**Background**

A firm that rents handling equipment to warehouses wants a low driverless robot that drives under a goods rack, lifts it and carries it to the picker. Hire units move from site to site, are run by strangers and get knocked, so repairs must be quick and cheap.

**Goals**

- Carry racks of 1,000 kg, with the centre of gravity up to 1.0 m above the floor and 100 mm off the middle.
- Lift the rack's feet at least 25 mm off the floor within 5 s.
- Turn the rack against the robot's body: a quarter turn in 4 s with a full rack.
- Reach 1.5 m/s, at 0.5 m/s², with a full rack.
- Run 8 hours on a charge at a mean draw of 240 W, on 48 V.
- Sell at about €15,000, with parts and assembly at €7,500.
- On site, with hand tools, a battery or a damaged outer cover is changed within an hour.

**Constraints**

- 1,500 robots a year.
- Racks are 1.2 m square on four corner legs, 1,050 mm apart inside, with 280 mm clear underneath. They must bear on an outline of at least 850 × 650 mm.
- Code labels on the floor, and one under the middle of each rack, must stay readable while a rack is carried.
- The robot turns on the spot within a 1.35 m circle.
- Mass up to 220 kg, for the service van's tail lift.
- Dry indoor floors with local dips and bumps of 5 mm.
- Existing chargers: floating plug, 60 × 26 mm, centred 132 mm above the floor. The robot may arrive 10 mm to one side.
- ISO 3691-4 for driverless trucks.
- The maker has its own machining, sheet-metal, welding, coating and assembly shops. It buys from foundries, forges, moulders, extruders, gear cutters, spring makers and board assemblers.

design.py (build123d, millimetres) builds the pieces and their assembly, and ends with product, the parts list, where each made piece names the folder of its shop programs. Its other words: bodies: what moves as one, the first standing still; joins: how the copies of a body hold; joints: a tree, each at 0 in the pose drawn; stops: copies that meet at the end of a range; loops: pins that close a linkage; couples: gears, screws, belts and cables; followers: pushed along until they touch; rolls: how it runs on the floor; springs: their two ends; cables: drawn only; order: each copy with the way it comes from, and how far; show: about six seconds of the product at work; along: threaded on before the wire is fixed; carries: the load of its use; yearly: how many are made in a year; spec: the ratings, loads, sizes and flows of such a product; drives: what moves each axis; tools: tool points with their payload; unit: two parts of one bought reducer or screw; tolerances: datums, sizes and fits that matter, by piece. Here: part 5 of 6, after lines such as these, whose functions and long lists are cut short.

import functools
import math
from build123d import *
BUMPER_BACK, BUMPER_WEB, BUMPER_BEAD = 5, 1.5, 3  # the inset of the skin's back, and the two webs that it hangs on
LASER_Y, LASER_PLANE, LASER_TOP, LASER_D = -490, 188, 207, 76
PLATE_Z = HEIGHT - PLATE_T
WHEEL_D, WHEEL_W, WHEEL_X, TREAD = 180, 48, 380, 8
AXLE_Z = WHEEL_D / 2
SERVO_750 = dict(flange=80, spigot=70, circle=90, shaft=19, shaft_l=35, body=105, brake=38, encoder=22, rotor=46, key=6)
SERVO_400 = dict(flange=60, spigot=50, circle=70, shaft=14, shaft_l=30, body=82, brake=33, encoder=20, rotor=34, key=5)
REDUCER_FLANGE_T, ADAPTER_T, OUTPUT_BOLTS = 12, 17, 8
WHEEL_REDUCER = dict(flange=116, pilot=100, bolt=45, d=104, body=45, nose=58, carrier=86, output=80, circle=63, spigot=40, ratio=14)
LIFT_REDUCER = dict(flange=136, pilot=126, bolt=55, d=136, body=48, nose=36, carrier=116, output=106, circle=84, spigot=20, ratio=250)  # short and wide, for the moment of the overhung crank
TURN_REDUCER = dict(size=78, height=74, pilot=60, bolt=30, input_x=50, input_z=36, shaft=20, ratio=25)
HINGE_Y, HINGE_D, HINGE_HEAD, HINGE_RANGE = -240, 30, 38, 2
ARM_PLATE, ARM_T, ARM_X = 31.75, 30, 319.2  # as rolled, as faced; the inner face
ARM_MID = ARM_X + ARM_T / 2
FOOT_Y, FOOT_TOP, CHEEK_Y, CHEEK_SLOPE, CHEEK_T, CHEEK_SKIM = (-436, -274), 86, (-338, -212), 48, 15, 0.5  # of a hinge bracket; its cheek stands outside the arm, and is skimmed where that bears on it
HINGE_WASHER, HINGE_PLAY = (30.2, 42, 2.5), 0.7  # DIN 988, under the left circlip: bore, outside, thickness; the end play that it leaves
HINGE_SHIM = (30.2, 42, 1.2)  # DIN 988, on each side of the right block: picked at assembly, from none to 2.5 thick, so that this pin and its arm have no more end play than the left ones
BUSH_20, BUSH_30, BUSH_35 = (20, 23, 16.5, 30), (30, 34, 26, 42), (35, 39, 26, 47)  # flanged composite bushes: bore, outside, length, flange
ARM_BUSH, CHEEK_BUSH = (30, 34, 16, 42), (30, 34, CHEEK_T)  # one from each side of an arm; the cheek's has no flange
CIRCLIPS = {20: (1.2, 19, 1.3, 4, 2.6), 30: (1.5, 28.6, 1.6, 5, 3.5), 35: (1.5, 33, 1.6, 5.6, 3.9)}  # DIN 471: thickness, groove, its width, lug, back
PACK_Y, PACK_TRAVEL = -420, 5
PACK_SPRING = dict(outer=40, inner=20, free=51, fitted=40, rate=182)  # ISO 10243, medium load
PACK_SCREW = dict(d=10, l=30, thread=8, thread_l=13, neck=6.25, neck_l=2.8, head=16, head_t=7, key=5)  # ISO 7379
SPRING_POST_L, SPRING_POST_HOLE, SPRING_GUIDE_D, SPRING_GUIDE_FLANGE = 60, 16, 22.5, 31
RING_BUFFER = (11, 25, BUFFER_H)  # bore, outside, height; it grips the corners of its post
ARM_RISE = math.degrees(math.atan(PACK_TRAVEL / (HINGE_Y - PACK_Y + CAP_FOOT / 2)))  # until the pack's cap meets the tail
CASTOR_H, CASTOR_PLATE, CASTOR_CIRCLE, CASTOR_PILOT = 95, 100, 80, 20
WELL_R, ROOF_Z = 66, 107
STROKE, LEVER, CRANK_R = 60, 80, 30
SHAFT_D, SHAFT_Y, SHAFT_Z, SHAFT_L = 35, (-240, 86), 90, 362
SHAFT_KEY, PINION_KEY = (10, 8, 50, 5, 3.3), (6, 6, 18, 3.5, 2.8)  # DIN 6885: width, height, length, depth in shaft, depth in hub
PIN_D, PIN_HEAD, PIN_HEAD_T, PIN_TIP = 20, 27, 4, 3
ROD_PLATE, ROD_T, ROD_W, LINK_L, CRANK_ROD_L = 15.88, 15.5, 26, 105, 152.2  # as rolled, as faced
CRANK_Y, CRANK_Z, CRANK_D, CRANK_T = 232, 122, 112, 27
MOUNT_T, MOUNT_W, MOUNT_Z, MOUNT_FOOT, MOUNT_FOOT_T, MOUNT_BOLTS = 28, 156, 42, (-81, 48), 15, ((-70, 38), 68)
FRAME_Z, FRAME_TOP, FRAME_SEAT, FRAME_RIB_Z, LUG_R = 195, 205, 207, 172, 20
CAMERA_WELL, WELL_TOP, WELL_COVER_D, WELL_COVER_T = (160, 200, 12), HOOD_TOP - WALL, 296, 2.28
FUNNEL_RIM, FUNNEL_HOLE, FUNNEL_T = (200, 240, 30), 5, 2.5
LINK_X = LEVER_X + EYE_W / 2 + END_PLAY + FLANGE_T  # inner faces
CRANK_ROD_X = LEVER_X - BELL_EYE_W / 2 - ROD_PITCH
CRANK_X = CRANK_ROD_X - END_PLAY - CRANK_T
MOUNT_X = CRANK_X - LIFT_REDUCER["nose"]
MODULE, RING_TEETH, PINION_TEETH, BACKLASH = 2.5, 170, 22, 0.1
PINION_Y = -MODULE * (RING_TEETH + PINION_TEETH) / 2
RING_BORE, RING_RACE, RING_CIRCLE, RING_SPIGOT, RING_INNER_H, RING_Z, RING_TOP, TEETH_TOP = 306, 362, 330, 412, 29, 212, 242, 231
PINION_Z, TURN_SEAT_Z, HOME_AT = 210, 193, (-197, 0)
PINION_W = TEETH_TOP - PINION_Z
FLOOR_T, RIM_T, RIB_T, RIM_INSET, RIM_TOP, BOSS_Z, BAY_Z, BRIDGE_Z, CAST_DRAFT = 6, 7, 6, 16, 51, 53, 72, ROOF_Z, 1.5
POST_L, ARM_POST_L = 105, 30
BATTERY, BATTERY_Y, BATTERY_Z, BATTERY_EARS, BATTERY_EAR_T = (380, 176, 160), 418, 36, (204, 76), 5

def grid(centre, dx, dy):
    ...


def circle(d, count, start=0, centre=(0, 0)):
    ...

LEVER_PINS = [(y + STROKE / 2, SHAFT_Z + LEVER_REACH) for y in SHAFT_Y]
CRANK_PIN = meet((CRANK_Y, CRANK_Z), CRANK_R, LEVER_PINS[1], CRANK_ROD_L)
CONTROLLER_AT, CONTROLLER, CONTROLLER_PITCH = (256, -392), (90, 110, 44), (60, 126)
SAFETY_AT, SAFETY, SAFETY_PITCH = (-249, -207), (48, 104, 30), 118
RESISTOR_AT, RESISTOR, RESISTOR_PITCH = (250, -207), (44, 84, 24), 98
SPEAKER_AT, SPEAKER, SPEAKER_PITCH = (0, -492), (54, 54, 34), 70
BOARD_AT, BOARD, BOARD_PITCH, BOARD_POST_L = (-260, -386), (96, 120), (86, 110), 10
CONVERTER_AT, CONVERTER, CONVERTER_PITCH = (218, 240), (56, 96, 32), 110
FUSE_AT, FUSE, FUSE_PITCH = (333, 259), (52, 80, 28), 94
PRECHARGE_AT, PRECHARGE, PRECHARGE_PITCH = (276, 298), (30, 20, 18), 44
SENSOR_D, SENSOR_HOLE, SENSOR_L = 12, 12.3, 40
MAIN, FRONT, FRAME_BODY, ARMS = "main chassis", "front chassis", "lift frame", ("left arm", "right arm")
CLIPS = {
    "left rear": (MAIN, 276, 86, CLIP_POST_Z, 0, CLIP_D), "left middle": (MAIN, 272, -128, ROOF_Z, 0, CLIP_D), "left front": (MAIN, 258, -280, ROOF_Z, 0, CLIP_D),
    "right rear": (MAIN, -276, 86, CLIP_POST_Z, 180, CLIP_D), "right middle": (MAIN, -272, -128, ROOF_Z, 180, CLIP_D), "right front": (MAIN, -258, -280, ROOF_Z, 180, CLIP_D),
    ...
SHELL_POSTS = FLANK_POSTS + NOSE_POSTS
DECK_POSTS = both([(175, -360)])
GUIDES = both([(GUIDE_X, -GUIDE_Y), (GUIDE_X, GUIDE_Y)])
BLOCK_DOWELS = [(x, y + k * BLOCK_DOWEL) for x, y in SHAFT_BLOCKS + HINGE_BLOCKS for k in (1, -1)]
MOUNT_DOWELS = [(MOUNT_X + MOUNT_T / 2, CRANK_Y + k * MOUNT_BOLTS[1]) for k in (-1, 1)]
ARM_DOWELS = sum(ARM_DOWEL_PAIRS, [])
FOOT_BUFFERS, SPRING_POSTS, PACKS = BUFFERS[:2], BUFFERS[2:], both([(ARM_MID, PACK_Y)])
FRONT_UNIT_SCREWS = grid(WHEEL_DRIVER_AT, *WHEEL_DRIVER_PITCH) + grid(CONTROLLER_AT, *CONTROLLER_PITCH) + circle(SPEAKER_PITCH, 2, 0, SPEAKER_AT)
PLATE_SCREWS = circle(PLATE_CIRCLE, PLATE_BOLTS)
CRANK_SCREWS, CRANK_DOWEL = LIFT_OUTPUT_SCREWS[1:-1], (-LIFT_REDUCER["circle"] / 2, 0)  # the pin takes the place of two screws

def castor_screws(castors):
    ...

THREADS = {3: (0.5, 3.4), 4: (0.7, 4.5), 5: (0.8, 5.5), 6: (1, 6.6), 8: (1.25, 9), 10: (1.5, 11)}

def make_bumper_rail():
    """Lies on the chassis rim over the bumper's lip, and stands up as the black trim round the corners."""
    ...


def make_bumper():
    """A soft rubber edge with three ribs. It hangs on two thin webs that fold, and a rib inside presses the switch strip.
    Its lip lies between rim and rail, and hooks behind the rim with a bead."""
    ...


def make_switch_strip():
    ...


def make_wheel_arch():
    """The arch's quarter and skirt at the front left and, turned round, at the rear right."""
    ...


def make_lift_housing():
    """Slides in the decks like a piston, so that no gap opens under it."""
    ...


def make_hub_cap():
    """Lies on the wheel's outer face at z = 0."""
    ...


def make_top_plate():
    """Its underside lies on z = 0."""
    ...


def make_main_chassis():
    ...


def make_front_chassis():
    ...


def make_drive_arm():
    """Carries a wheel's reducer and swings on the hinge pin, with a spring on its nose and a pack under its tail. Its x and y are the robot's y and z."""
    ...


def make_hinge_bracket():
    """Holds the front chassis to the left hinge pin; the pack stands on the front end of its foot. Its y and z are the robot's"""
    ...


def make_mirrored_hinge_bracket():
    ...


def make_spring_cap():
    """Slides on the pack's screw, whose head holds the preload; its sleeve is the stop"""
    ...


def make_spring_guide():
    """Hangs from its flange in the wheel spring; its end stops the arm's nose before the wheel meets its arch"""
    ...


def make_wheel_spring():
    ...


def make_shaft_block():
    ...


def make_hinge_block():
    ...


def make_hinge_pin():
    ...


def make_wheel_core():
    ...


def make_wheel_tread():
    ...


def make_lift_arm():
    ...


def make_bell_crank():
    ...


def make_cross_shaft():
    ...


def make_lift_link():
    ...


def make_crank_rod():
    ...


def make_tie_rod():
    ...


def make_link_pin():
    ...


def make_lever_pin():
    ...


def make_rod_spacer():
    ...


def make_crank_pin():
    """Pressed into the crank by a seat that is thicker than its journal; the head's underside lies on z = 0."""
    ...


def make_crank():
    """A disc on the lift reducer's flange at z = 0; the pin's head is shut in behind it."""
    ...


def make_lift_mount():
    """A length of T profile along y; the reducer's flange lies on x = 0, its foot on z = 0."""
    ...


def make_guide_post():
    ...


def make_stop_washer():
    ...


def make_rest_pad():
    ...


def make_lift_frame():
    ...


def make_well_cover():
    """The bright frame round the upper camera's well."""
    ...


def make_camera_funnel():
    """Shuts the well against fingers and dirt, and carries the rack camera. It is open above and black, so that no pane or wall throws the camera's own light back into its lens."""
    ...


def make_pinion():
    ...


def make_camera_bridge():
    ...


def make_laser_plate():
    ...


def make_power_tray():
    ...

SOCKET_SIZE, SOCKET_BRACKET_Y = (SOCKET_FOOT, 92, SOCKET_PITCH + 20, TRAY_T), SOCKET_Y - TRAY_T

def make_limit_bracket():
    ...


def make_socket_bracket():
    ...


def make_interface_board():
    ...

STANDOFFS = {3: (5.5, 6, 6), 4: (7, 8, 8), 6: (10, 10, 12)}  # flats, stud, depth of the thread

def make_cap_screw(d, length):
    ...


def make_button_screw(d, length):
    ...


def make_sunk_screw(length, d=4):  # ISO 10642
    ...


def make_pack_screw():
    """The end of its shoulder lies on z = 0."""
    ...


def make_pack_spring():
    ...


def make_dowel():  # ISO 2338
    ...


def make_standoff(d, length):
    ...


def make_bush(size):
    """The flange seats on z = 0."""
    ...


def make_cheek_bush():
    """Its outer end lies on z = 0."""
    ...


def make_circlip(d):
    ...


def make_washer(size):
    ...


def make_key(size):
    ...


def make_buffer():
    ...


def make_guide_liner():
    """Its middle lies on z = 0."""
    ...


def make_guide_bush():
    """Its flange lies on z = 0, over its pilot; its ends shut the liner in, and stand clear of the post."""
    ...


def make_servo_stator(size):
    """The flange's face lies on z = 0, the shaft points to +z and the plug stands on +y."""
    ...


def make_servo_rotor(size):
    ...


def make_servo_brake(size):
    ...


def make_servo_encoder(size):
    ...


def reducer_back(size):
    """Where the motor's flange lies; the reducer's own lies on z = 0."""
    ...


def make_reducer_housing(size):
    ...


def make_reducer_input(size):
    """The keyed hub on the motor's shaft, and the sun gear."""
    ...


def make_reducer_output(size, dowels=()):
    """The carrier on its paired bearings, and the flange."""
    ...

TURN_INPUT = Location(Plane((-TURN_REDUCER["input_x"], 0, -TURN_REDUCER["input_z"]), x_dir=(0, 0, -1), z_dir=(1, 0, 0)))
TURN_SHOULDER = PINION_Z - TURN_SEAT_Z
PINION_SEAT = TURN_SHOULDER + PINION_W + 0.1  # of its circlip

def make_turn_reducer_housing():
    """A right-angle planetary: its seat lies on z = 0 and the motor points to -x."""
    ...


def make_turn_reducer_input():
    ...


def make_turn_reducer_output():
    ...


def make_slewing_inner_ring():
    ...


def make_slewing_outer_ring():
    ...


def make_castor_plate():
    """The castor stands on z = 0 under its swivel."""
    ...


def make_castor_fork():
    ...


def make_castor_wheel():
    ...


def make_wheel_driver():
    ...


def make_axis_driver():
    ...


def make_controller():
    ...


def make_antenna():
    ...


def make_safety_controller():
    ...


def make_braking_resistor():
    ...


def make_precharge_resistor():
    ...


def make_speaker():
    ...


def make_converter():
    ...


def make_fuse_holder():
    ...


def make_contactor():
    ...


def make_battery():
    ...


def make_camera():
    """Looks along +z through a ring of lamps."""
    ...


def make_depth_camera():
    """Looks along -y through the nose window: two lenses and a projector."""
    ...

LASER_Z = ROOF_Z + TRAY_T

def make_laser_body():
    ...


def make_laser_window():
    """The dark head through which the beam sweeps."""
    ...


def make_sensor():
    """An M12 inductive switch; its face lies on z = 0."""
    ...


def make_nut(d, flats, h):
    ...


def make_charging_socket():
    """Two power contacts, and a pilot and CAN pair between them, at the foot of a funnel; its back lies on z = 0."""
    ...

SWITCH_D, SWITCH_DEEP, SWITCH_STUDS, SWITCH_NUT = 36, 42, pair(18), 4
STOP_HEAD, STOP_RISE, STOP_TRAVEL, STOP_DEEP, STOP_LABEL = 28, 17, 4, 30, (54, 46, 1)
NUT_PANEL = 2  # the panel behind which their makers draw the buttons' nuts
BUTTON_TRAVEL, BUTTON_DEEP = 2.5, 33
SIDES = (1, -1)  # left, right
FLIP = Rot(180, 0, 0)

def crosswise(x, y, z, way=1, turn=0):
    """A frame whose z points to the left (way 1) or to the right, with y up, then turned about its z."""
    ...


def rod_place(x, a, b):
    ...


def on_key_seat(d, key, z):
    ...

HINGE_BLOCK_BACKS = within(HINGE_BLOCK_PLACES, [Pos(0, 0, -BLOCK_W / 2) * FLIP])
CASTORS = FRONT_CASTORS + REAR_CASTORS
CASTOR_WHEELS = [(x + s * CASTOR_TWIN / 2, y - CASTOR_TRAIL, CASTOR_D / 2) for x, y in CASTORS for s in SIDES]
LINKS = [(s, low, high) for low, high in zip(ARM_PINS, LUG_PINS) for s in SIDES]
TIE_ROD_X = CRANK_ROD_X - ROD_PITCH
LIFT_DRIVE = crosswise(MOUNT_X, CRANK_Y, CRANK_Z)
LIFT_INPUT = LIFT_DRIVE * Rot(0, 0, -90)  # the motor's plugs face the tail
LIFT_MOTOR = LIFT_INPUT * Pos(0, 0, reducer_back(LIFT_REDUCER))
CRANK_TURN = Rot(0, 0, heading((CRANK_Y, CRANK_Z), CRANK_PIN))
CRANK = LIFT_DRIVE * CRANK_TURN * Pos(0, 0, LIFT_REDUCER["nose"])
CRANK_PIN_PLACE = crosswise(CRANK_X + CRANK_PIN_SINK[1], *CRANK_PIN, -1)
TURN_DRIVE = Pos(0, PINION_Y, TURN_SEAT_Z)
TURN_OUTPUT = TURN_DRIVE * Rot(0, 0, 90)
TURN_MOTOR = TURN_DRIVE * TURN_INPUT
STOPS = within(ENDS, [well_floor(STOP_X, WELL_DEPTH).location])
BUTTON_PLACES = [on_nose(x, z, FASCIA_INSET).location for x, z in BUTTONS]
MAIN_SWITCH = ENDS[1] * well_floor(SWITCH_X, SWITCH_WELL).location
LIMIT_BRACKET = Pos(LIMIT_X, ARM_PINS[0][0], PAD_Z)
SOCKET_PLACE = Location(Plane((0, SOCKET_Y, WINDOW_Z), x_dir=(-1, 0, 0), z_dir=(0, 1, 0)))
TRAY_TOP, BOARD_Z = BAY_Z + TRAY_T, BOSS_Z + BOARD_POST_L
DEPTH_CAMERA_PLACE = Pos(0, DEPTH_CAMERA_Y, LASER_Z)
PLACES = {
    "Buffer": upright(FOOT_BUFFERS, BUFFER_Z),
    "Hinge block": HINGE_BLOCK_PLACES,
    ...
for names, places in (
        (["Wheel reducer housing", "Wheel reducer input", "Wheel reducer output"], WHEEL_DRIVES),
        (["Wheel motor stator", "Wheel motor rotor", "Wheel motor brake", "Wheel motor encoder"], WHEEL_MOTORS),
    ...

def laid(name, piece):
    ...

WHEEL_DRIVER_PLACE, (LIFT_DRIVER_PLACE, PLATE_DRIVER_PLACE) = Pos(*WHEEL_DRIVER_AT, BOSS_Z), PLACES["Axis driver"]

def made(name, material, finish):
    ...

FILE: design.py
def thread(d, start, end, male=False, pitch=None):
    return {"male": male, "d": d, "pitch": pitch or THREADS[d][0], "from": list(start), "to": list(end)}


def tapped_holes(d, points, z, depth):
    return [thread(d, (x, y, z), (x, y, z - depth)) for x, y in points]


def unit(bought, *parts):
    """The parts of a bought unit: name, material, finish, grams and threads."""
    return {name: {"bought": bought, "material": material, "finish": finish, "grams": grams, **({"threads": threads[0]} if threads else {})} for name, material, finish, grams, *threads in parts}


def standard(bought, *names):
    return {name: {"bought": bought} for name in names}


def servo(name, bought, grams):
    looks = [("stator", ALUMINIUM, "black paint"), ("rotor", STEEL, "steel"), ("brake", STEEL, "black paint"), ("encoder", "PA6", "black plastic")]
    return unit(bought, *[(f"{name} motor {part}", material, finish, g) for (part, material, finish), g in zip(looks, grams)])


def reducer(name, bought, size, grams):
    return unit(bought, (f"{name} reducer housing", STEEL, "grey paint", grams[0], tapped_holes(5, circle(SERVO_750["circle"], 4, 45), reducer_back(size), -12)),
                (f"{name} reducer input", STEEL, "steel", grams[1]), (f"{name} reducer output", STEEL, "steel", grams[2], tapped_holes(8, circle(size["circle"], OUTPUT_BOLTS, 22.5), size["nose"], 16)))


def bush(name, size, grams):
    return unit("flanged composite bush {} x {} x {}, flange {}".format(*size), (name, "mild steel S235", "bronze", grams))


def circlip(name, d, grams):
    ring = unit("shaft circlip DIN 471 {} x {}, groove {} x {}".format(d, *CIRCLIPS[d]), (name, "spring steel", "blackened steel", grams))
    return {name: {**ring[name], "flexible": True}}


def key(name, size, grams):
    return unit("parallel key DIN6885 A {} x {} x {}, steel C45".format(*size), (name, "steel C45", "steel", grams))


def standoff(name, d, length, grams, material="free-cutting steel 11SMnPb30", finish="zinc steel"):
    flats, stud, depth = STANDOFFS[d]
    return unit(f"male-female hexagon standoff M{d} x {length} + {stud}, {flats} across flats, {finish}",
                (name, material, finish, grams, [thread(d, (0, 0, -1.5 * THREADS[d][0]), (0, 0, -stud), True), thread(d, (0, 0, length), (0, 0, length - depth))]))


ALUMINIUM, CAST, STEEL = "aluminium 6061-T6", "aluminium A356", "alloy steel 42CrMo4"
BLACK, DARK, ORANGE = "#1c1c1e plastic", "#2b2b2d plastic", "#ff7a14 plastic"
MOTOR_750 = "brushless servo motor 48 V 750 W, 80 frame, 3000 rpm, 2.4 N m, with 24 V 4 N m brake and encoder"
MOTOR_400 = "brushless servo motor 48 V 400 W, 60 frame, 3000 rpm, 1.27 N m, with 24 V 1.5 N m brake and encoder"
TURN_INPUT_THREADS = [thread(4, *[tuple((TURN_INPUT * Pos(x, y, z)).position) for z in (0, 10)]) for x, y in circle(SERVO_400["circle"], 4, 45)]

PIECES = {
    **made("Main chassis", CAST, "black paint"),
    **made("Front chassis", CAST, "black paint"),
    **made("Drive arm", ALUMINIUM, "aluminium"),
    **made("Hinge block", ALUMINIUM, "aluminium"),
    **made("Hinge bracket", ALUMINIUM, "aluminium"),
    **made("Mirrored hinge bracket", ALUMINIUM, "aluminium"),
    **made("Spring cap", "free-cutting steel 11SMnPb30", "blackened steel"),

    **made("Spring guide", ALUMINIUM, "aluminium"),
    **made("Wheel spring", "spring steel", "blackened steel"),
    **made("Hinge pin", STEEL, "blackened steel"),
    **made("Wheel core", "cast iron", "blackened steel"),
    **made("Wheel tread", "TPU", BLACK),
    **made("Hub cap", "ABS", BLACK),
    **made("Shaft block", ALUMINIUM, "aluminium"),
    **made("Cross shaft", STEEL, "blackened steel"),
    **made("Bell crank", "steel C45", "blackened steel"),
    **made("Lift arm", "steel C45", "blackened steel"),
    **made("Lift link", "structural steel S355", "zinc steel"),
    **made("Crank rod", "structural steel S355", "zinc steel"),
    **made("Tie rod", "structural steel S355", "zinc steel"),
    **made("Link pin", STEEL, "blackened steel"),
    **made("Lever pin", STEEL, "blackened steel"),
    **made("Rod spacer", ALUMINIUM, "aluminium"),
    **made("Lift mount", ALUMINIUM, "aluminium"),
    **made("Crank", "steel C45", "blackened steel"),
    **made("Crank pin", STEEL, "blackened steel"),
    **made("Guide post", "hardened shaft steel", "ground steel"),
    **made("Stop washer", "mild steel S235", "zinc steel"),
    **made("Rest pad", "rubber NBR", "black rubber"),
    **made("Lift frame", CAST, "aluminium"),
    **made("Pinion", STEEL, "blackened steel"),
    **made("Camera funnel", "ABS", BLACK),
    **made("Well cover", "stainless steel 304", "stainless steel"),
    **made("Lift housing", "ABS", BLACK),
    **made("Top plate", ALUMINIUM, "#3a3a3c paint"),
    **made("Limit bracket", "mild steel S235", "zinc steel"),
    **made("Camera bridge", "mild steel S235", "zinc steel"),
    **made("Socket bracket", "mild steel S235", "black paint"),
    **made("Power tray", "mild steel S235", "zinc steel"),
    **made("Laser plate", "mild steel S235", "zinc steel"),
    **made("Interface board", "FR4", "green plastic"),
    **made("Light board", "FR4", "white plastic"),
    **made("Bumper", "rubber EPDM", "black rubber"),
    **made("Bumper rail", "ABS", BLACK),
    **made("Wheel arch", "ABS", BLACK),
    **made("Mirrored wheel arch", "ABS", BLACK),
    **made("Shell", "PC-ABS", ORANGE),
    **made("Nose window", "PC", "#101014 plastic"),
    **made("Front fascia", "ABS", DARK),
    **made("Rear fascia", "ABS", DARK),
    **made("Front deck", "ABS", BLACK),
    **made("Rear deck", "ABS", BLACK),
    **made("Light lens", "PC", "#3c3c40 plastic"),
    **servo("Wheel", MOTOR_750, (1950, 750, 700, 150)),
    **servo("Lift", MOTOR_750, (1950, 750, 700, 150)),
    **servo("Turning", MOTOR_400, (950, 330, 380, 100)),
    **reducer("Wheel", "planetary wheel reducer 14:1, flange output on paired bearings, 120 N m, 6 kN radial", WHEEL_REDUCER, (2300, 200, 1900)),
    **reducer("Lift", "cycloidal reducer 250:1, flange output on paired tapered rollers, 500 N m, 800 peak, 28 kN radial, 1500 N m tilt, 3000 peak", LIFT_REDUCER, (4100, 200, 4300)),
    **unit("right-angle planetary reducer 25:1, 60 N m",
           ("Turning reducer housing", ALUMINIUM, "grey paint", 1600, TURN_INPUT_THREADS + tapped_holes(6, grid((0, 0), *[2 * TURN_REDUCER["bolt"]] * 2), 0, 12)),
           ("Turning reducer input", STEEL, "steel", 90), ("Turning reducer output", STEEL, "steel", 520)),
    **unit("sealed four-point ball slewing ring 306 x 430 x 35, outer teeth module 2.5 x 170, hardened",
           ("Slewing inner ring", STEEL, "blackened steel", 6300), ("Slewing outer ring", STEEL, "blackened steel", 7300, tapped_holes(10, PLATE_SCREWS, RING_TOP, 22))),
    **unit("low twin-wheel swivel castor 65, polyurethane on ball bearings, 400 kg",
           ("Castor plate", "mild steel S235", "zinc steel", 750, tapped_holes(8, castor_screws([(0, 0)]), CASTOR_H, 11)), ("Castor fork", "mild steel S235", "zinc steel", 450), ("Castor wheel", "PA6", BLACK, 220)),
    **unit("self-aligning plain linear bearing 25 x 40 x 59, flanged, with an 8 mm pilot, PTFE-lined, rocks 1 degree each way, 7 kN",
           ("Guide bush", ALUMINIUM, "aluminium", 125), ("Guide liner", ALUMINIUM, "bronze", 37)),
    **unit("rubber stop buffer 20 x 10, 70 Shore A, on an M6 x 15 stud", ("Buffer", "rubber", "black rubber", 8.5, [thread(6, (0, 0, 0), (0, 0, -15), True)])),
    **unit("rubber buffer ring {} x {} x {}, 70 Shore A".format(*RING_BUFFER), ("Ring buffer", "rubber", "black rubber", 4.5)),
    **unit("die spring ISO 10243, medium load, {outer} x {free}, {rate} N/mm, free length {free}".format(**PACK_SPRING), ("Pack spring", "spring steel", "blue paint", 170)),
    **unit("shoulder screw {d} x {l}, M{thread}, ISO 7379, 12.9".format(**PACK_SCREW),
           ("Pack screw", STEEL, "blackened steel", 32.7, [thread(PACK_SCREW["thread"], (0, 0, -PACK_SCREW["neck_l"]), (0, 0, -PACK_SCREW["thread_l"]), True)])),
    **unit("wrapped composite bush {} x {} x {}".format(*CHEEK_BUSH), ("Cheek bush", "mild steel S235", "bronze", 23)),
    **unit("support washer DIN 988 SS 30 x 42 x 2.5, hardened", ("Hinge washer", "spring steel", "blackened steel", 13)),
    **unit("shim ring DIN 988 30 x 42 x 1.2", ("Hinge shim", "spring steel", "steel", 6.3)),
    **bush("Rod bush", BUSH_20, 16), **bush("Hinge bush", BUSH_30, 48), **bush("Arm bush", ARM_BUSH, 31), **bush("Shaft bush", BUSH_35, 55),
    **circlip("Pin circlip", PIN_D, 1.3), **circlip("Pinion circlip", TURN_REDUCER["shaft"], 1.3), **circlip("Hinge circlip", HINGE_D, 3.3), **circlip("Shaft circlip", SHAFT_D, 4),
    **key("Shaft key", SHAFT_KEY, 30), **key("Pinion key", PINION_KEY, 4.7),
    **standoff("Cover post", 4, POST_L, 35), **standoff("Clip post", 4, POST_L, 35), **standoff("Arm post", 4, ARM_POST_L, 10), **standoff("Board post", 3, BOARD_POST_L, 2.2, "brass", "brass"),
    **standoff("Spring post", 6, SPRING_POST_L, 40),
    **unit("nylon P-clip 16 mm, 10 wide, M4, black", ("Cable clip", "PA6", "black plastic", 1.1)),
    **unit("nylon P-clip 8 mm, 10 wide, M4, black", ("Small cable clip", "PA6", "black plastic", 0.7)),
    **unit("lithium iron phosphate battery 48 V 40 Ah, 80 A, 160 A peak, with management board, fuse, thermistors, shunt, charge relay output and CAN", ("Battery", "steel DC01", "dark grey paint", 18000)),
    **unit("charging socket 48 V 30 A with funnel, pilot and CAN contacts", ("Charging socket", "PA6", "black plastic", 170)),
    **unit("sealed contactor 48 V 100 A, 200 A peak, 24 V coil, with mirror contact", ("Contactor", "PA6", "black plastic", 200)),
    **unit("three-way fuse holder with minus bar and an 80 A, a 40 A and a 10 A fuse, 58 V", ("Fuse holder", "PA6", "black plastic", 170)),
    **unit("cased precharge resistor 22 ohm, self-protecting PTC, 150 J", ("Precharge resistor", "PA6", "black plastic", 25)),
    **unit("aluminium-cased braking resistor 1.5 ohm, 100 W, 3 kJ a pulse", ("Braking resistor", ALUMINIUM, "aluminium", 190)),
    **unit("rotary battery disconnect switch 22 mm, 60 V 125 A, with detents",
           ("Main switch body", "PA6", "black plastic", 70, [thread(22, (0, 0, SWITCH_NUT + 1), (0, 0, -1), True, 1.5)]), ("Main switch knob", "PA6", "#e01820 plastic", 7),
           ("Main switch nut", "PA6", "grey plastic", 2, [thread(22, (0, 0, -NUT_PANEL), (0, 0, -NUT_PANEL - SWITCH_NUT), pitch=1.5)])),
    **unit("DC converter 48 V to 24 V, 10 A, fused", ("Converter", ALUMINIUM, "aluminium", 300)),
    **unit("two-channel servo driver 48 V, 2 x 20 A, 60 A peak, CAN, with STO, braking chopper, encoder repeaters and separately fed brake outputs", ("Wheel driver", ALUMINIUM, "black paint", 700)),
    **unit("servo driver 48 V, 20 A, 60 A peak, CAN, with STO and a separately fed brake output", ("Axis driver", ALUMINIUM, "black paint", 400)),
    **unit("navigation controller 24 V 25 W with inertial sensor, radio and two antennas", ("Controller", ALUMINIUM, "aluminium", 650), ("Antenna", "ABS", "black plastic", 10)),
    **unit("safety controller 24 V 4 W, PL d, with instant and delayed safe outputs of 2 A, speed monitor, reset input and bus", ("Safety controller", "PC", "yellow plastic", 220)),
    **unit("cased speaker 8 ohm 3 W", ("Speaker", "ABS", "black plastic", 70)),
    **unit("code camera 24 V 5 W with ring light", ("Code camera", ALUMINIUM, "black paint", 190)),
    **unit("depth camera 24 V 3 W, 0.2 to 4 m", ("Depth camera", ALUMINIUM, "black paint", 90)),
    **unit("laser scanner 24 V 3 W, 270 degrees, 10 m", ("Laser scanner body", ALUMINIUM, "black paint", 230), ("Laser scanner window", "PC", "#0c0c0e plastic", 50)),
    **unit("touch screen 4.3 inch, 24 V 3 W", ("Touch screen", "ABS", "black plastic", 200)),
    **unit("inductive switch M12 x 1, 24 V, 4 mm, with two nuts",
           ("Sensor", "brass", "nickel", 22, [thread(SENSOR_D, (0, 0, 0), (0, 0, -SENSOR_L), True, 1)]), ("Sensor nut", "brass", "nickel", 4, [thread(SENSOR_D, (0, 0, 0), (0, 0, 4), pitch=1)])),
    **unit("safety edge switch strip 13 x 7, normally open, switches at 1.5 mm and 50 N, with 8k2 end resistor", ("Bumper switch strip", "rubber EPDM", "black rubber", 110)),
    **unit("short emergency stop button 22 mm, 28 mm head, twist release, 2 NC, with yellow collar",
           ("Stop button body", "PA6", "black plastic", 22, [thread(22, (0, 0, 0), (0, 0, -12), True, 1.5)]), ("Stop button head", "PA6", "#e01820 plastic", 7),
           ("Stop button collar", "PA6", "#ffe000 plastic", 2), ("Stop button nut", "PA6", "grey plastic", 2, [thread(22, (0, 0, -NUT_PANEL), (0, 0, -NUT_PANEL - 5), pitch=1.5)])),
    **unit("panel push button 16 mm, momentary, flush, two poles, 3 A",
           ("Push button body", "stainless steel 304", "stainless steel", 13.7, [thread(16, (0, 0, 0), (0, 0, -15), True, 1)]), ("Push button cap", "stainless steel 304", "stainless steel", 2.3),
           ("Push button nut", "brass", "nickel", 2.4, [thread(16, (0, 0, -NUT_PANEL), (0, 0, -NUT_PANEL - 3), pitch=1)])),
    **standard("ISO2338 8x24", "Dowel"),
    # Every machine screw and every post's stud carries a nylon locking patch, which is left out
    **standard("ISO4762 M10x40", "Arm screw", "Block screw"),
    **standard("ISO4762 M10x30", "Mount screw"),
    **standard("ISO4762 M8x35", "Ring screw"),
    **standard("ISO4762 M8x30", "Reducer screw", "Crank screw"),
    **standard("ISO4762 M8x25", "Wheel screw", "Post screw"),
    **standard("ISO4762 M8x20", "Castor screw"),
    **standard("ISO4762 M6x80", "Spring guide screw"),
    **standard("ISO4762 M6x20", "Turning reducer screw", "Battery screw"),
    **standard("ISO4762 M5x16", "Motor screw", "Guide bush screw"),
    **standard("ISO4762 M4x16", "Turning motor screw"),
    **standard("ISO7380 M10x25", "Plate screw"),
    **standard("ISO7380 M8x20", "Stop washer screw"),
    **standard("ISO7380 M4x12", "Well cover screw"),
    **standard("ISO7380 M4x10", "Bracket screw", "Axis driver screw", "Wing unit screw", "Front unit screw", "Rail screw", "Arch screw", "Fascia screw", "Front deck screw", "Rack camera screw"),
    **standard("ISO4032 M4", "Rack camera nut"),
    **standard("ISO7380 M4x8", "Camera screw", "Socket screw", "Tray unit screw", "Laser screw", "Clip screw"),
    **standard("ISO7380 M3x6", "Board screw"),
    **standard("ISO10642 M4x10", "Hub cap screw", "Housing screw", "Shell screw", "Rear deck screw"),
    **standard("TAPPING 2.9x9.5", "Light screw", "Screen screw"),
}
for name in ("Plate screw", "Hub cap screw", "Fascia screw", "Front deck screw", "Rear deck screw", "Housing screw", "Shell screw", "Screen screw"):
    PIECES[name]["finish"] = "blackened steel"


def each(*names):
    """All copies of these pieces."""
    return [f"{name}-{k + 1}" for name in names for k in range(len(PLACES.get(name, [0])))]


def share(k, count, *names):
    """Of each of these pieces, the k-th of so many equal shares of its copies."""
    return [copy for name in names for all_ in [each(name)] for copy in all_[k * len(all_) // count:(k + 1) * len(all_) // count]]


def some(name, start, end=None):
    return each(name)[start:end]


SIDE_NAMES, END_NAMES = ("left", "right"), ("front", "rear")
CORNERS = [f"{end} {side}" for end in END_NAMES for side in SIDE_NAMES]
TWINS = [f"{corner} castor wheel {k}" for corner in CORNERS for k in (1, 2)]
CRANK_CLIP_NO = 2 * len(LINKS)
END_COVERS = ("Shell", "Shell screw", "Bumper", "Bumper rail", "Bumper switch strip", "Wheel arch", "Mirrored wheel arch", "Rail screw", "Arch screw", "Fascia screw",
              "Stop button body", "Stop button collar", "Stop button nut")
FRONT_POSTS = len(DECK_POSTS + SHELL_POSTS)
HINGE_BRACKETS = each("Hinge bracket", "Mirrored hinge bracket")


CHASSIS_DOWELS = len(ARM_DOWELS + MOUNT_DOWELS + BLOCK_DOWELS)


def clips_on(body):
    """The clips on a body, and their screws."""
    return [[copy for copy, clip in zip(copies, CLIPS.values()) if clip[0] == body] for copies in (each("Cable clip", "Small cable clip"), each("Clip screw"))]


def pinned(*numbers):
    return [f"{name}-{k + 1}" for k in numbers for name in ("Link pin", "Pin circlip")]


BODIES = {
    "main chassis": ["Main chassis-1"],
    "front chassis": each("Front chassis", "Hinge bracket", "Mirrored hinge bracket", "Cheek bush", "Arm screw", "Arm post", "Hinge pin", "Hinge washer", "Hinge shim", "Hinge circlip",
                          "Wheel driver", "Controller", "Antenna", "Depth camera", "Speaker", "Front unit screw", "Interface board", "Board post", "Board screw", "Laser plate", "Laser scanner body",
                          "Laser scanner window", "Laser screw", "Nose window", "Front fascia", "Push button body", "Push button nut", "Front deck", "Front deck screw", "Light lens", "Light board", "Light screw")
    + share(0, 2, "Castor plate", "Castor screw", *END_COVERS) + some("Dowel", 0, len(ARM_DOWELS)) + some("Cover post", 0, FRONT_POSTS) + sum(clips_on(FRONT), []),
    **{arm: share(k, 2, "Drive arm", "Arm bush", "Pack screw", "Pack spring", "Wheel reducer housing", "Wheel motor stator", "Wheel motor brake", "Wheel motor encoder")
       + share(k, 3, "Reducer screw", "Motor screw") for k, arm in enumerate(ARMS)},
    **{f"{side} pack": share(k, 2, "Spring cap") for k, side in enumerate(SIDE_NAMES)},
    **{f"{side} wheel": share(k, 2, "Wheel reducer output", "Wheel core", "Wheel tread", "Wheel screw", "Hub cap", "Hub cap screw") for k, side in enumerate(SIDE_NAMES)},
    **{f"{side} rotor": share(k, 2, "Wheel motor rotor", "Wheel reducer input") for k, side in enumerate(SIDE_NAMES)},
    **{f"{corner} castor": share(k, 4, "Castor fork") for k, corner in enumerate(CORNERS)},
    **{twin: [copy] for twin, copy in zip(TWINS, each("Castor wheel"))},
    "lift rotor": each("Lift motor rotor", "Lift reducer input"),
    "crank": each("Lift reducer output", "Crank", "Crank pin", "Crank screw") + [each("Pin circlip")[CRANK_CLIP_NO]] + some("Dowel", CHASSIS_DOWELS),
    "crank rod": each("Crank rod") + share(4, 6, "Rod bush"),
    "tie rod": each("Tie rod") + share(5, 6, "Rod bush"),
    **{f"{end} shaft": share(k, 2, "Cross shaft", "Shaft key", "Bell crank", "Lift arm", "Shaft circlip", "Lever pin") + pinned(2 * k, 2 * k + 1)
       + [each("Pin circlip")[CRANK_CLIP_NO + 1 + k]] + each("Rod spacer")[k:] for k, end in enumerate(END_NAMES)},
    **{f"{corner} link": share(k, 4, "Lift link") + share(k, 6, "Rod bush") for k, corner in enumerate(CORNERS)},
    "lift frame": each("Lift frame", "Guide post", "Stop washer", "Stop washer screw", "Rest pad", "Post screw", "Slewing inner ring", "Ring screw", "Turning reducer housing", "Turning reducer screw",
                       "Turning motor stator", "Turning motor brake", "Turning motor encoder", "Turning motor screw", "Camera funnel", "Rack camera screw", "Rack camera nut", "Well cover", "Well cover screw",
                       "Lift housing", "Housing screw")
    + share(0, 2, "Code camera") + pinned(*range(len(LINKS), CRANK_CLIP_NO)) + share(2, 3, "Sensor", "Sensor nut") + sum(clips_on(FRAME_BODY), []),
    "turning rotor": each("Turning motor rotor", "Turning reducer input"),
    "pinion": each("Turning reducer output", "Pinion", "Pinion key", "Pinion circlip"),
    "plate": each("Top plate", "Slewing outer ring", "Plate screw"),
    **{f"{end} stop button": share(k, 2, "Stop button head") for k, end in enumerate(END_NAMES)},
    "main switch": each("Main switch knob"),
    **{f"button {k + 1}": [copy] for k, copy in enumerate(each("Push button cap"))},
}

X, Y, Z = [1, 0, 0], [0, 1, 0], [0, 0, 1]
LEFT, RIGHT, AHEAD, ASTERN, ABOVE, BELOW = X, [-1, 0, 0], [0, -1, 0], Y, Z, [0, 0, -1]
HALVES = ("front chassis", "main chassis")


def way_of(place):
    return [round(v, 5) for v in Plane(place).z_dir]


def hinge(name, on, at, axis=X, **more):
    return {"name": name, "type": "hinge", "on": on, "moves": name, "at": list(at), "axis": axis, **more}


def push_button(name, on, place, travel):
    return {"name": name, "type": "slide", "on": on, "moves": name, "at": list(place.position), "axis": way_of(place * FLIP), "range": [0, travel]}


JOINTS = [
    {**hinge("chassis hinge", "main chassis", (0, HINGE_Y, AXLE_Z), range=[-HINGE_RANGE, HINGE_RANGE], holds_by="load"), "moves": "front chassis"},  # the floor's bumps and dips set it
    *[hinge(arm, "front chassis", (s * ARM_MID, HINGE_Y, AXLE_Z), range=[-HINGE_RANGE, ARM_RISE], holds_by="load") for s, arm in zip(SIDES, ARMS)],
    *[{"name": f"{side} pack", "type": "slide", "on": arm, "moves": f"{side} pack", "at": [*at, FOOT_TOP], "axis": Z, "range": [0, PACK_TRAVEL]} for side, arm, at in zip(SIDE_NAMES, ARMS, PACKS)],
    *[hinge(f"{side} {what}", arm, (s * x, 0, AXLE_Z)) for s, side, arm in zip(SIDES, SIDE_NAMES, ARMS) for what, x in (("wheel", WHEEL_X), ("rotor", ARM_X + reducer_back(WHEEL_REDUCER)))],
    *[hinge(f"{corner} castor", HALVES[k // 2], (*CASTORS[k], CASTOR_H), Z) for k, corner in enumerate(CORNERS)],
    *[hinge(twin, f"{CORNERS[k // 2]} castor", CASTOR_WHEELS[k]) for k, twin in enumerate(TWINS)],
    {"name": "lift", "type": "slide", "on": "main chassis", "moves": "lift frame", "at": [0, 0, FRAME_Z], "axis": Z, "range": [0, STROKE]},
    hinge("crank", "main chassis", (CRANK_X, CRANK_Y, CRANK_Z)),
    hinge("lift rotor", "main chassis", LIFT_MOTOR.position),
    hinge("crank rod", "crank", (CRANK_ROD_X + ROD_T / 2, *CRANK_PIN)),
    *[hinge(f"{end} shaft", "main chassis", (0, y, SHAFT_Z)) for end, y in zip(END_NAMES, SHAFT_Y)],
    hinge("tie rod", "rear shaft", (TIE_ROD_X + ROD_T / 2, *LEVER_PINS[1])),
    *[hinge(f"{corner} link", f"{END_NAMES[k // 2]} shaft", (s * (LINK_X + ROD_T / 2), *low)) for k, (corner, (s, low, _)) in enumerate(zip(CORNERS, LINKS))],
    hinge("plate", "lift frame", (0, 0, RING_Z), Z),
    hinge("pinion", "lift frame", (0, PINION_Y, PINION_Z), Z),
    hinge("turning rotor", "lift frame", TURN_MOTOR.position),
    *[push_button(f"{end} stop button", half, place, STOP_TRAVEL) for end, half, place in zip(END_NAMES, HALVES, STOPS)],
    hinge("main switch", "main chassis", MAIN_SWITCH.position, way_of(MAIN_SWITCH), range=[0, 90]),
    *[push_button(f"button {k + 1}", "front chassis", place, BUTTON_TRAVEL) for k, place in enumerate(BUTTON_PLACES)],
]


def put(copies, way=None, travel=150):
    return {"put": copies, "from": way, "travel": travel} if way else {"put": copies}


def built(name, steps, way, travel=150):
    """What is built aside, and then put in."""
    return [{"group": name, "steps": steps}, put(["@" + name], way, travel)]


def back(way):
    return [-v for v in way]


def drive_unit(k, way):
    mine = lambda *names: share(k, 2, *names)
    return built(f"{SIDE_NAMES[k]} drive", [
        put(mine("Drive arm")), *[put([copy], side, 40) for copy, side in zip(mine("Arm bush"), (way, back(way)))], *[put(mine(name), BELOW, 60) for name in ("Pack spring", "Spring cap", "Pack screw")],
        put(mine("Wheel reducer housing", "Wheel reducer input", "Wheel reducer output"), back(way), 90), put(share(k, 3, "Reducer screw"), back(way), 90),
        put(mine("Wheel motor stator", "Wheel motor rotor", "Wheel motor brake", "Wheel motor encoder"), back(way), 60), put(share(k, 3, "Motor screw"), back(way), 180),
        *built(f"{SIDE_NAMES[k]} wheel", [put(mine("Wheel core")), {**put(mine("Wheel tread")), "in_place": "poured"}], way, 50), put(mine("Wheel screw"), way, 50), put(mine("Hub cap"), way, 20), put(mine("Hub cap screw"), way, 20)], ABOVE)


def hinge_bracket(k, way):
    return built(f"{SIDE_NAMES[k]} hinge bracket", [put([HINGE_BRACKETS[k]]), put(share(k, 2, "Cheek bush"), way, 30), put(some("Dowel", 2 * k, 2 * k + 2), BELOW, 30)], ABOVE, 80)


def castors(k):
    return [put(share(2 * k + i, 4, "Castor plate", "Castor fork", "Castor wheel"), BELOW, 100) for i in (0, 1)] + [put(share(k, 2, "Castor screw"), ABOVE, 40)]


def bushed(name, k, bushes, ways, way, travel):
    return built(f"bushed {name.lower()} {k + 1}", [put([each(name)[k]]), *[put([copy], w, 40) for copy, w in zip(bushes, ways)]], way, travel)


def rocker(k):
    steps = [put(share(k, 2, "Cross shaft"))]
    for i, (way, lever) in enumerate(((LEFT, "Bell crank"), (RIGHT, "Lift arm"))):
        n = 2 * k + i
        steps += [*bushed("Shaft block", n, share(n, 4, "Shaft bush"), [way], way, 110), put(share(n, 4, "Shaft key"), way_of(PLACES["Shaft key"][n]), 30),
                  put(share(k, 2, lever), way, 80), put(share(n, 4, "Shaft circlip"), way, 20),
                  *bushed("Lift link", n, share(n, 6, "Rod bush"), [back(way), way], way, 40), put([each("Link pin")[n]], way, 60), put([each("Pin circlip")[n]], back(way), 10)]
    return built(f"{END_NAMES[k]} rocker", steps, ABOVE)


def sensor(k, way):
    nuts = share(k, 3, "Sensor nut")
    return [put(share(k, 3, "Sensor"), back(way), 50), put(nuts[:1], way, 40), put(nuts[1:], back(way), 40)]


def bumper(k, way):
    """The bumper slides on a little high, and drops with its bead behind the rim."""
    mine, lifted = lambda name: share(k, 2, name), [0, 0, BUMPER_BEAD + 0.2]
    return [put(mine("Bumper switch strip"), way, 320), {**put(mine("Bumper")), "path": [lifted, [320 * v for v in way]]}, put(mine("Bumper rail"), ABOVE, 80), put(mine("Rail screw"), ABOVE, 80)]


def clips(body, way):
    return [put(copies, way, 30) for copies in clips_on(body)]  # each is sprung open round its cables


def covers(k, way):
    mine = lambda *names: share(k, 2, *names)
    stop = way_of(STOPS[k])
    fascia = [put(each(f"{END_NAMES[k].title()} fascia")), put(mine("Stop button collar"), stop, 30), put(mine("Stop button body", "Stop button head"), stop, 60), put(mine("Stop button nut"), back(stop), 40)]
    for i, place in enumerate(BUTTON_PLACES * (k == 0)):
        fascia += [put(share(i, 4, "Push button body", "Push button cap"), way_of(place), 50), put(share(i, 4, "Push button nut"), back(way_of(place)), 40)]
    if k == 1:
        outward = way_of(MAIN_SWITCH)
        fascia += [put(each("Main switch body"), back(outward), 30), put(each("Main switch nut"), outward, 30), put(each("Main switch knob"), outward, 30)]
    shell = built("front shell", [put(mine("Shell")), put(each("Nose window"), ASTERN, 20)], ABOVE, 200) if k == 0 else [put(mine("Shell"), ABOVE, 200)]
    arches = zip(mine("Wheel arch", "Mirrored wheel arch"), (LEFT, RIGHT)[::-way[1]])
    return [*[put([copy], side, 60) for copy, side in arches], put(mine("Arch screw"), ABOVE, 200),
            *shell, put(mine("Shell screw"), ABOVE, 30), *built(f"{END_NAMES[k]} fascia", fascia, way, 100), put(mine("Fascia screw"), way, 40)]


FRONT_HALF = [
    put(each("Front chassis")), *castors(0), *bumper(0, AHEAD), *hinge_bracket(0, LEFT), *hinge_bracket(1, RIGHT), put(each("Arm screw"), ABOVE, 80),
    *[put(each(*names), ABOVE) for names in (("Wheel driver", "Speaker", "Board post"), ("Controller", "Antenna"))], put(some("Front unit screw", 0, len(FRONT_UNIT_SCREWS)), ABOVE),
    put(each("Laser plate"), ABOVE), put(some("Front unit screw", len(FRONT_UNIT_SCREWS)), ABOVE),
    *[put(each(*names), ABOVE) for names in (("Interface board", "Depth camera"), ("Board screw",), ("Laser scanner body", "Laser scanner window"), ("Laser screw",))], *clips(FRONT, ABOVE),
]
LIFT_DRIVE_STEPS = [
    put(each("Lift mount")), {**put(each("Lift reducer housing", "Lift reducer input", "Lift reducer output")), "path": [[-LIFT_REDUCER["nose"] - 6.5, 0, 0], [0, 0, 150]]},
    put(share(2, 3, "Reducer screw"), RIGHT, 130),
    put(each("Lift motor stator", "Lift motor rotor", "Lift motor brake", "Lift motor encoder"), RIGHT, 60), put(share(2, 3, "Motor screw"), RIGHT, 180),
    *built("pinned crank", [put(each("Crank")), put(some("Dowel", CHASSIS_DOWELS), RIGHT, 20), put(each("Crank pin"), RIGHT, 60)], LEFT, 20), put(each("Crank screw"), LEFT, 40),
    *bushed("Crank rod", 0, share(4, 6, "Rod bush"), [LEFT, LEFT], LEFT, 40), put([each("Pin circlip")[CRANK_CLIP_NO]], LEFT, 10),
]
TURNTABLE = [
    put(each("Lift frame")), put(share(0, 2, "Rest pad"), BELOW, 20), *clips(FRAME_BODY, BELOW), *sensor(2, ABOVE),
    *built("turning drive", [put(each("Turning reducer housing", "Turning reducer input", "Turning reducer output")),
                             put(each("Turning motor stator", "Turning motor rotor", "Turning motor brake", "Turning motor encoder"), RIGHT, 50), put(each("Turning motor screw"), RIGHT)], BELOW, 80),
    put(each("Turning reducer screw"), ABOVE, 50), put(each("Pinion key"), ASTERN, 10), put(each("Pinion"), ABOVE, 40), put(each("Pinion circlip"), ABOVE, 20),
    put(each("Slewing inner ring", "Slewing outer ring"), ABOVE, 50), put(each("Ring screw"), ABOVE, 50),
    *built("rack camera", [put(each("Camera funnel")), put(share(0, 2, "Code camera"), ABOVE, 120), put(each("Rack camera screw"), ABOVE, 120), put(each("Rack camera nut"), BELOW, 20)], ABOVE, 130),
    put(each("Well cover"), ABOVE, 20), put(each("Well cover screw"), ABOVE, 20),
]
ORDER = [
    put(each("Main chassis")), *castors(1), *bumper(1, ASTERN), put(each("Buffer", "Spring post") + some("Dowel", len(ARM_DOWELS), CHASSIS_DOWELS), ABOVE, 80), put(each("Ring buffer"), ABOVE, 80),
    *[step for k, way in enumerate((LEFT, RIGHT)) for step in bushed("Hinge block", k, [each("Hinge bush")[k]], [way], ABOVE, 80)],
    *rocker(0), *rocker(1), put(each("Block screw"), ABOVE),
    *built("limit switches", [put(each("Limit bracket")), *sensor(0, RIGHT), *sensor(1, RIGHT)], ABOVE),
    *built("floor camera", [put(each("Camera bridge")), put(share(1, 2, "Code camera"), BELOW, 30), put(each("Camera screw"), BELOW, 60)], ABOVE),
    *built("socket", [put(each("Socket bracket")), put(each("Charging socket"), ASTERN, 30), put(each("Socket screw"), ASTERN, 30)], ABOVE),
    *built("power tray", [put(each("Power tray")), put(each("Contactor", "Fuse holder", "Converter", "Precharge resistor"), ABOVE, 30), put(each("Tray unit screw"), ABOVE, 80)], ABOVE),
    put(each("Bracket screw"), ABOVE),
    *built("front half", FRONT_HALF, ABOVE, 220), *drive_unit(0, LEFT), *drive_unit(1, RIGHT),
    put(share(0, 2, "Hinge pin"), LEFT, 110), put(each("Hinge washer"), RIGHT, 10), put(share(0, 2, "Hinge circlip"), RIGHT, 10),
    put(share(1, 2, "Hinge shim"), ABOVE, 80), put(share(1, 2, "Hinge pin"), RIGHT, 110), put(share(0, 2, "Hinge shim"), LEFT, 10), put(share(1, 2, "Hinge circlip"), LEFT, 10),
    *[put(each(name), ABOVE, 100) for name in ("Wheel spring", "Spring guide", "Spring guide screw")],
    *built("lift drive", LIFT_DRIVE_STEPS, ABOVE, 180), put(each("Mount screw"), ABOVE),
    *bushed("Tie rod", 0, share(5, 6, "Rod bush"), [LEFT, LEFT], ABOVE, 60), put(each("Rod spacer"), ABOVE, 60), put(each("Lever pin"), LEFT, 80), put(some("Pin circlip", CRANK_CLIP_NO + 1), RIGHT, 10),
    *[step for k in range(len(GUIDES)) for step in built(f"guide {k + 1}", [put(share(k, 4, "Guide post")), put(share(k, 4, "Stop washer"), BELOW, 20), put(share(k, 4, "Stop washer screw"), BELOW, 30),
                                                                            put(share(len(GUIDES) + k, 8, "Rest pad"), ABOVE, 170), put(share(k, 4, "Guide bush", "Guide liner"), ABOVE, 110)], ABOVE, 170)],
    put(each("Guide bush screw"), ABOVE, 110), put(each("Safety controller", "Braking resistor"), ABOVE), put(each("Wing unit screw"), ABOVE),
    put(each("Battery"), ABOVE, 180), put(each("Battery screw"), ABOVE, 160),
    put(each("Axis driver"), ABOVE), put(each("Axis driver screw"), ABOVE), put(each("Clip post"), ABOVE, 160), *clips(MAIN, ABOVE),
    *built("turntable", TURNTABLE, ABOVE), put(each("Post screw"), ABOVE, 50),
    *[step for k, (s, _, _) in enumerate(LINKS, len(LINKS)) for step in (put([each("Link pin")[k]], [s, 0, 0], 45), put([each("Pin circlip")[k]], [-s, 0, 0], 10))],
    put(each("Cover post", "Arm post"), ABOVE, 160), *covers(0, AHEAD), *covers(1, ASTERN),
    *built("front deck", [put(each("Front deck")), put(each("Light lens"), BELOW, 20), put(each("Light board"), BELOW, 20), put(each("Light screw"), BELOW, 20)], ABOVE, 120), put(each("Front deck screw"), ABOVE, 30),
    *built("rear deck", [put(each("Rear deck")), put(each("Touch screen"), ABOVE, 30), put(each("Screen screw"), ABOVE, 20)], ABOVE, 100), put(each("Rear deck screw"), ABOVE, 30),
    put(each("Lift housing"), ABOVE, 100), put(each("Housing screw"), ABOVE, 30), put(each("Top plate"), ABOVE, 30), put(each("Plate screw"), ABOVE, 40),
]

PLATE_RATIO = RING_TEETH / PINION_TEETH
PAYLOAD_KG = 1000

if __name__ == "__main__":
    assembly = Compound(children=[
        Location() * make_main_chassis(),  # Main chassis-1
        Location() * make_front_chassis(),  # Front chassis-1
        *[place * piece for place, piece in laid("Buffer", make_buffer())],  # Buffer
        *[place * piece for place, piece in laid("Hinge block", make_hinge_block())],  # Hinge block
        *[place * piece for place, piece in laid("Hinge bush", make_bush(BUSH_30))],  # Hinge bush
        *[place * piece for place, piece in laid("Hinge pin", make_hinge_pin())],  # Hinge pin
        HINGE_BLOCK_BACKS[0] * make_washer(HINGE_WASHER),  # Hinge washer-1
        *[place * piece for place, piece in laid("Hinge shim", make_washer(HINGE_SHIM))],  # Hinge shim
        *[place * piece for place, piece in laid("Hinge circlip", make_circlip(HINGE_D))],  # Hinge circlip
        *[place * piece for place, piece in laid("Block screw", make_cap_screw(10, 40))],  # Block screw
        *[place * piece for place, piece in laid("Drive arm", make_drive_arm())],  # Drive arm
        *[place * piece for place, piece in laid("Arm bush", make_bush(ARM_BUSH))],  # Arm bush
        Pos(ARM_MID, 0, 0) * make_hinge_bracket(),  # Hinge bracket-1
        Pos(-ARM_MID, 0, 0) * make_mirrored_hinge_bracket(),  # Mirrored hinge bracket-1
        *[place * piece for place, piece in laid("Cheek bush", make_cheek_bush())],  # Cheek bush
        *[place * piece for place, piece in laid("Dowel", make_dowel())],  # Dowel
        *[place * piece for place, piece in laid("Arm screw", make_cap_screw(10, 40))],  # Arm screw
        *[place * piece for place, piece in laid("Spring cap", make_spring_cap())],  # Spring cap
        *[place * piece for place, piece in laid("Pack spring", make_pack_spring())],  # Pack spring
        *[place * piece for place, piece in laid("Pack screw", make_pack_screw())],  # Pack screw
        *[place * piece for place, piece in laid("Spring post", make_standoff(6, SPRING_POST_L))],  # Spring post
        *[place * piece for place, piece in laid("Ring buffer", make_washer(RING_BUFFER))],  # Ring buffer
        *[place * piece for place, piece in laid("Wheel spring", make_wheel_spring())],  # Wheel spring
        *[place * piece for place, piece in laid("Spring guide", make_spring_guide())],  # Spring guide
        *[place * piece for place, piece in laid("Spring guide screw", make_cap_screw(6, 80))],  # Spring guide screw
        *[place * piece for place, piece in laid("Wheel reducer housing", make_reducer_housing(WHEEL_REDUCER))],  # Wheel reducer housing
        *[place * piece for place, piece in laid("Wheel reducer input", make_reducer_input(WHEEL_REDUCER))],  # Wheel reducer input
        *[place * piece for place, piece in laid("Wheel reducer output", make_reducer_output(WHEEL_REDUCER))],  # Wheel reducer output
        *[place * piece for place, piece in laid("Reducer screw", make_cap_screw(8, 30))],  # Reducer screw
        *[place * piece for place, piece in laid("Wheel motor stator", make_servo_stator(SERVO_750))],  # Wheel motor stator
        *[place * piece for place, piece in laid("Wheel motor rotor", make_servo_rotor(SERVO_750))],  # Wheel motor rotor
        *[place * piece for place, piece in laid("Wheel motor brake", make_servo_brake(SERVO_750))],  # Wheel motor brake
        *[place * piece for place, piece in laid("Wheel motor encoder", make_servo_encoder(SERVO_750))],  # Wheel motor encoder
        *[place * piece for place, piece in laid("Motor screw", make_cap_screw(5, 16))],  # Motor screw

        *[place * piece for place, piece in laid("Wheel core", make_wheel_core())],  # Wheel core
        *[place * piece for place, piece in laid("Wheel tread", make_wheel_tread())],  # Wheel tread
        *[place * piece for place, piece in laid("Wheel screw", make_cap_screw(8, 25))],  # Wheel screw
        *[place * piece for place, piece in laid("Hub cap", make_hub_cap())],  # Hub cap
        *[place * piece for place, piece in laid("Hub cap screw", make_sunk_screw(10))],  # Hub cap screw
        *[place * piece for place, piece in laid("Castor plate", make_castor_plate())],  # Castor plate
        *[place * piece for place, piece in laid("Castor fork", make_castor_fork())],  # Castor fork
        *[place * piece for place, piece in laid("Castor wheel", make_castor_wheel())],  # Castor wheel
        *[place * piece for place, piece in laid("Castor screw", make_cap_screw(8, 20))],  # Castor screw
        *[place * piece for place, piece in laid("Shaft block", make_shaft_block())],  # Shaft block
        *[place * piece for place, piece in laid("Shaft bush", make_bush(BUSH_35))],  # Shaft bush
        *[place * piece for place, piece in laid("Cross shaft", make_cross_shaft())],  # Cross shaft
        *[place * piece for place, piece in laid("Shaft key", make_key(SHAFT_KEY))],  # Shaft key
        *[place * piece for place, piece in laid("Bell crank", make_bell_crank())],  # Bell crank
        *[place * piece for place, piece in laid("Lift arm", make_lift_arm())],  # Lift arm
        *[place * piece for place, piece in laid("Shaft circlip", make_circlip(SHAFT_D))],  # Shaft circlip
        *[place * piece for place, piece in laid("Lift link", make_lift_link())],  # Lift link
        rod_place(CRANK_ROD_X, CRANK_PIN, LEVER_PINS[1]) * make_crank_rod(),  # Crank rod-1
        rod_place(TIE_ROD_X, *LEVER_PINS) * make_tie_rod(),  # Tie rod-1
        *[place * piece for place, piece in laid("Rod bush", make_bush(BUSH_20))],  # Rod bush
        *[place * piece for place, piece in laid("Link pin", make_link_pin())],  # Link pin
        *[place * piece for place, piece in laid("Lever pin", make_lever_pin())],  # Lever pin
        crosswise(CRANK_ROD_X, *LEVER_PINS[0]) * make_rod_spacer(),  # Rod spacer-1
        *[place * piece for place, piece in laid("Pin circlip", make_circlip(PIN_D))],  # Pin circlip
        Pos(MOUNT_X, CRANK_Y, MOUNT_Z) * make_lift_mount(),  # Lift mount-1
        *[place * piece for place, piece in laid("Mount screw", make_cap_screw(10, 30))],  # Mount screw
        LIFT_DRIVE * make_reducer_housing(LIFT_REDUCER),  # Lift reducer housing-1
        LIFT_INPUT * make_reducer_input(LIFT_REDUCER),  # Lift reducer input-1
        LIFT_DRIVE * CRANK_TURN * make_reducer_output(LIFT_REDUCER, [CRANK_DOWEL]),  # Lift reducer output-1
        LIFT_MOTOR * make_servo_stator(SERVO_750),  # Lift motor stator-1
        LIFT_MOTOR * make_servo_rotor(SERVO_750),  # Lift motor rotor-1
        LIFT_MOTOR * make_servo_brake(SERVO_750),  # Lift motor brake-1
        LIFT_MOTOR * make_servo_encoder(SERVO_750),  # Lift motor encoder-1
        CRANK * make_crank(),  # Crank-1
        CRANK_PIN_PLACE * make_crank_pin(),  # Crank pin-1
        *[place * piece for place, piece in laid("Crank screw", make_cap_screw(8, 30))],  # Crank screw
        *[place * piece for place, piece in laid("Guide bush", make_guide_bush())],  # Guide bush
        *[place * piece for place, piece in laid("Guide liner", make_guide_liner())],  # Guide liner
        *[place * piece for place, piece in laid("Guide bush screw", make_cap_screw(5, 16))],  # Guide bush screw
        *[place * piece for place, piece in laid("Guide post", make_guide_post())],  # Guide post
        *[place * piece for place, piece in laid("Stop washer", make_stop_washer())],  # Stop washer
        *[place * piece for place, piece in laid("Stop washer screw", make_button_screw(8, 20))],  # Stop washer screw
        *[place * piece for place, piece in laid("Rest pad", make_rest_pad())],  # Rest pad
        Location() * make_lift_frame(),  # Lift frame-1
        *[place * piece for place, piece in laid("Post screw", make_cap_screw(8, 25))],  # Post screw
        Location() * make_slewing_inner_ring(),  # Slewing inner ring-1
        Location() * make_slewing_outer_ring(),  # Slewing outer ring-1
        *[place * piece for place, piece in laid("Ring screw", make_cap_screw(8, 35))],  # Ring screw
        TURN_DRIVE * make_turn_reducer_housing(),  # Turning reducer housing-1
        TURN_MOTOR * make_turn_reducer_input(),  # Turning reducer input-1
        TURN_OUTPUT * make_turn_reducer_output(),  # Turning reducer output-1
        *[place * piece for place, piece in laid("Turning reducer screw", make_cap_screw(6, 20))],  # Turning reducer screw
        TURN_MOTOR * make_servo_stator(SERVO_400),  # Turning motor stator-1
        TURN_MOTOR * make_servo_rotor(SERVO_400),  # Turning motor rotor-1
        TURN_MOTOR * make_servo_brake(SERVO_400),  # Turning motor brake-1
        TURN_MOTOR * make_servo_encoder(SERVO_400),  # Turning motor encoder-1
        *[place * piece for place, piece in laid("Turning motor screw", make_cap_screw(4, 16))],  # Turning motor screw
        TURN_OUTPUT * Pos(0, 0, TURN_SHOULDER) * make_pinion(),  # Pinion-1
        TURN_OUTPUT * on_key_seat(TURN_REDUCER["shaft"], PINION_KEY, TURN_SHOULDER + PINION_W / 2) * make_key(PINION_KEY),  # Pinion key-1
        TURN_OUTPUT * Pos(0, 0, PINION_SEAT) * make_circlip(TURN_REDUCER["shaft"]),  # Pinion circlip-1
        Location() * make_camera_funnel(),  # Camera funnel-1
        Pos(0, 0, WELL_TOP + FUNNEL_T) * make_well_cover(),  # Well cover-1
        *[place * piece for place, piece in laid("Well cover screw", make_button_screw(4, 12))],  # Well cover screw
        Location() * make_lift_housing(),  # Lift housing-1
        *[place * piece for place, piece in laid("Housing screw", make_sunk_screw(10))],  # Housing screw
        Pos(0, 0, PLATE_Z) * make_top_plate(),  # Top plate-1
        *[place * piece for place, piece in laid("Plate screw", make_button_screw(10, 25))],  # Plate screw
        *[place * piece for place, piece in laid("Sensor", make_sensor())],  # Sensor
        *[place * piece for place, piece in laid("Sensor nut", make_nut(SENSOR_D, 17, 4))],  # Sensor nut
        LIMIT_BRACKET * make_limit_bracket(),  # Limit bracket-1
        Pos(0, 0, BRIDGE_Z) * make_camera_bridge(),  # Camera bridge-1
        *[place * piece for place, piece in laid("Code camera", make_camera())],  # Code camera
        *[place * piece for place, piece in laid("Rack camera screw", make_button_screw(4, 10))],  # Rack camera screw
        *[place * piece for place, piece in laid("Rack camera nut", make_nut(4, 7, 3.2))],  # Rack camera nut
        *[place * piece for place, piece in laid("Camera screw", make_button_screw(4, 8))],  # Camera screw
        Pos(0, SOCKET_BRACKET_Y, BOSS_Z) * Rot(0, 0, 90) * make_socket_bracket(),  # Socket bracket-1
        SOCKET_PLACE * make_charging_socket(),  # Charging socket-1
        *[place * piece for place, piece in laid("Socket screw", make_button_screw(4, 8))],  # Socket screw
        *[place * piece for place, piece in laid("Bracket screw", make_button_screw(4, 10))],  # Bracket screw
        Pos(0, BATTERY_Y, BATTERY_Z) * make_battery(),  # Battery-1
        *[place * piece for place, piece in laid("Battery screw", make_cap_screw(6, 20))],  # Battery screw
        Pos(0, 0, BAY_Z) * make_power_tray(),  # Power tray-1
        *[place * piece for place, piece in laid("Contactor", make_contactor())],  # Contactor
        Pos(*FUSE_AT, TRAY_TOP) * make_fuse_holder(),  # Fuse holder-1
        Pos(*CONVERTER_AT, TRAY_TOP) * make_converter(),  # Converter-1
        Pos(*PRECHARGE_AT, TRAY_TOP) * make_precharge_resistor(),  # Precharge resistor-1
        *[place * piece for place, piece in laid("Tray unit screw", make_button_screw(4, 8))],  # Tray unit screw
        *[place * piece for place, piece in laid("Axis driver", make_axis_driver())],  # Axis driver
        *[place * piece for place, piece in laid("Axis driver screw", make_button_screw(4, 10))],  # Axis driver screw
        WHEEL_DRIVER_PLACE * make_wheel_driver(),  # Wheel driver-1
        Pos(*CONTROLLER_AT, BOSS_Z) * make_controller(),  # Controller-1
        *[place * piece for place, piece in laid("Antenna", make_antenna())],  # Antenna
        Pos(*SAFETY_AT, BOSS_Z) * make_safety_controller(),  # Safety controller-1
        Pos(*RESISTOR_AT, BOSS_Z) * make_braking_resistor(),  # Braking resistor-1
        *[place * piece for place, piece in laid("Wing unit screw", make_button_screw(4, 10))],  # Wing unit screw
        Pos(*SPEAKER_AT, BOSS_Z) * make_speaker(),  # Speaker-1
        *[place * piece for place, piece in laid("Front unit screw", make_button_screw(4, 10))],  # Front unit screw
        Pos(*BOARD_AT, BOARD_Z) * make_interface_board(),  # Interface board-1
        *[place * piece for place, piece in laid("Board post", make_standoff(3, BOARD_POST_L))],  # Board post
        *[place * piece for place, piece in laid("Board screw", make_button_screw(3, 6))],  # Board screw
        Pos(0, 0, ROOF_Z) * make_laser_plate(),  # Laser plate-1
        Pos(0, LASER_Y, LASER_Z) * make_laser_body(),  # Laser scanner body-1
        Pos(0, LASER_Y, LASER_Z) * make_laser_window(),  # Laser scanner window-1
        DEPTH_CAMERA_PLACE * make_depth_camera(),  # Depth camera-1
        *[place * piece for place, piece in laid("Laser screw", make_button_screw(4, 8))],  # Laser screw
        *[place * piece for place, piece in laid("Bumper switch strip", make_switch_strip())],  # Bumper switch strip
        *[place * piece for place, piece in laid("Bumper", make_bumper())],  # Bumper
        *[place * piece for place, piece in laid("Bumper rail", make_bumper_rail())],  # Bumper rail
        *[place * piece for place, piece in laid("Wheel arch", make_wheel_arch())],  # Wheel arch
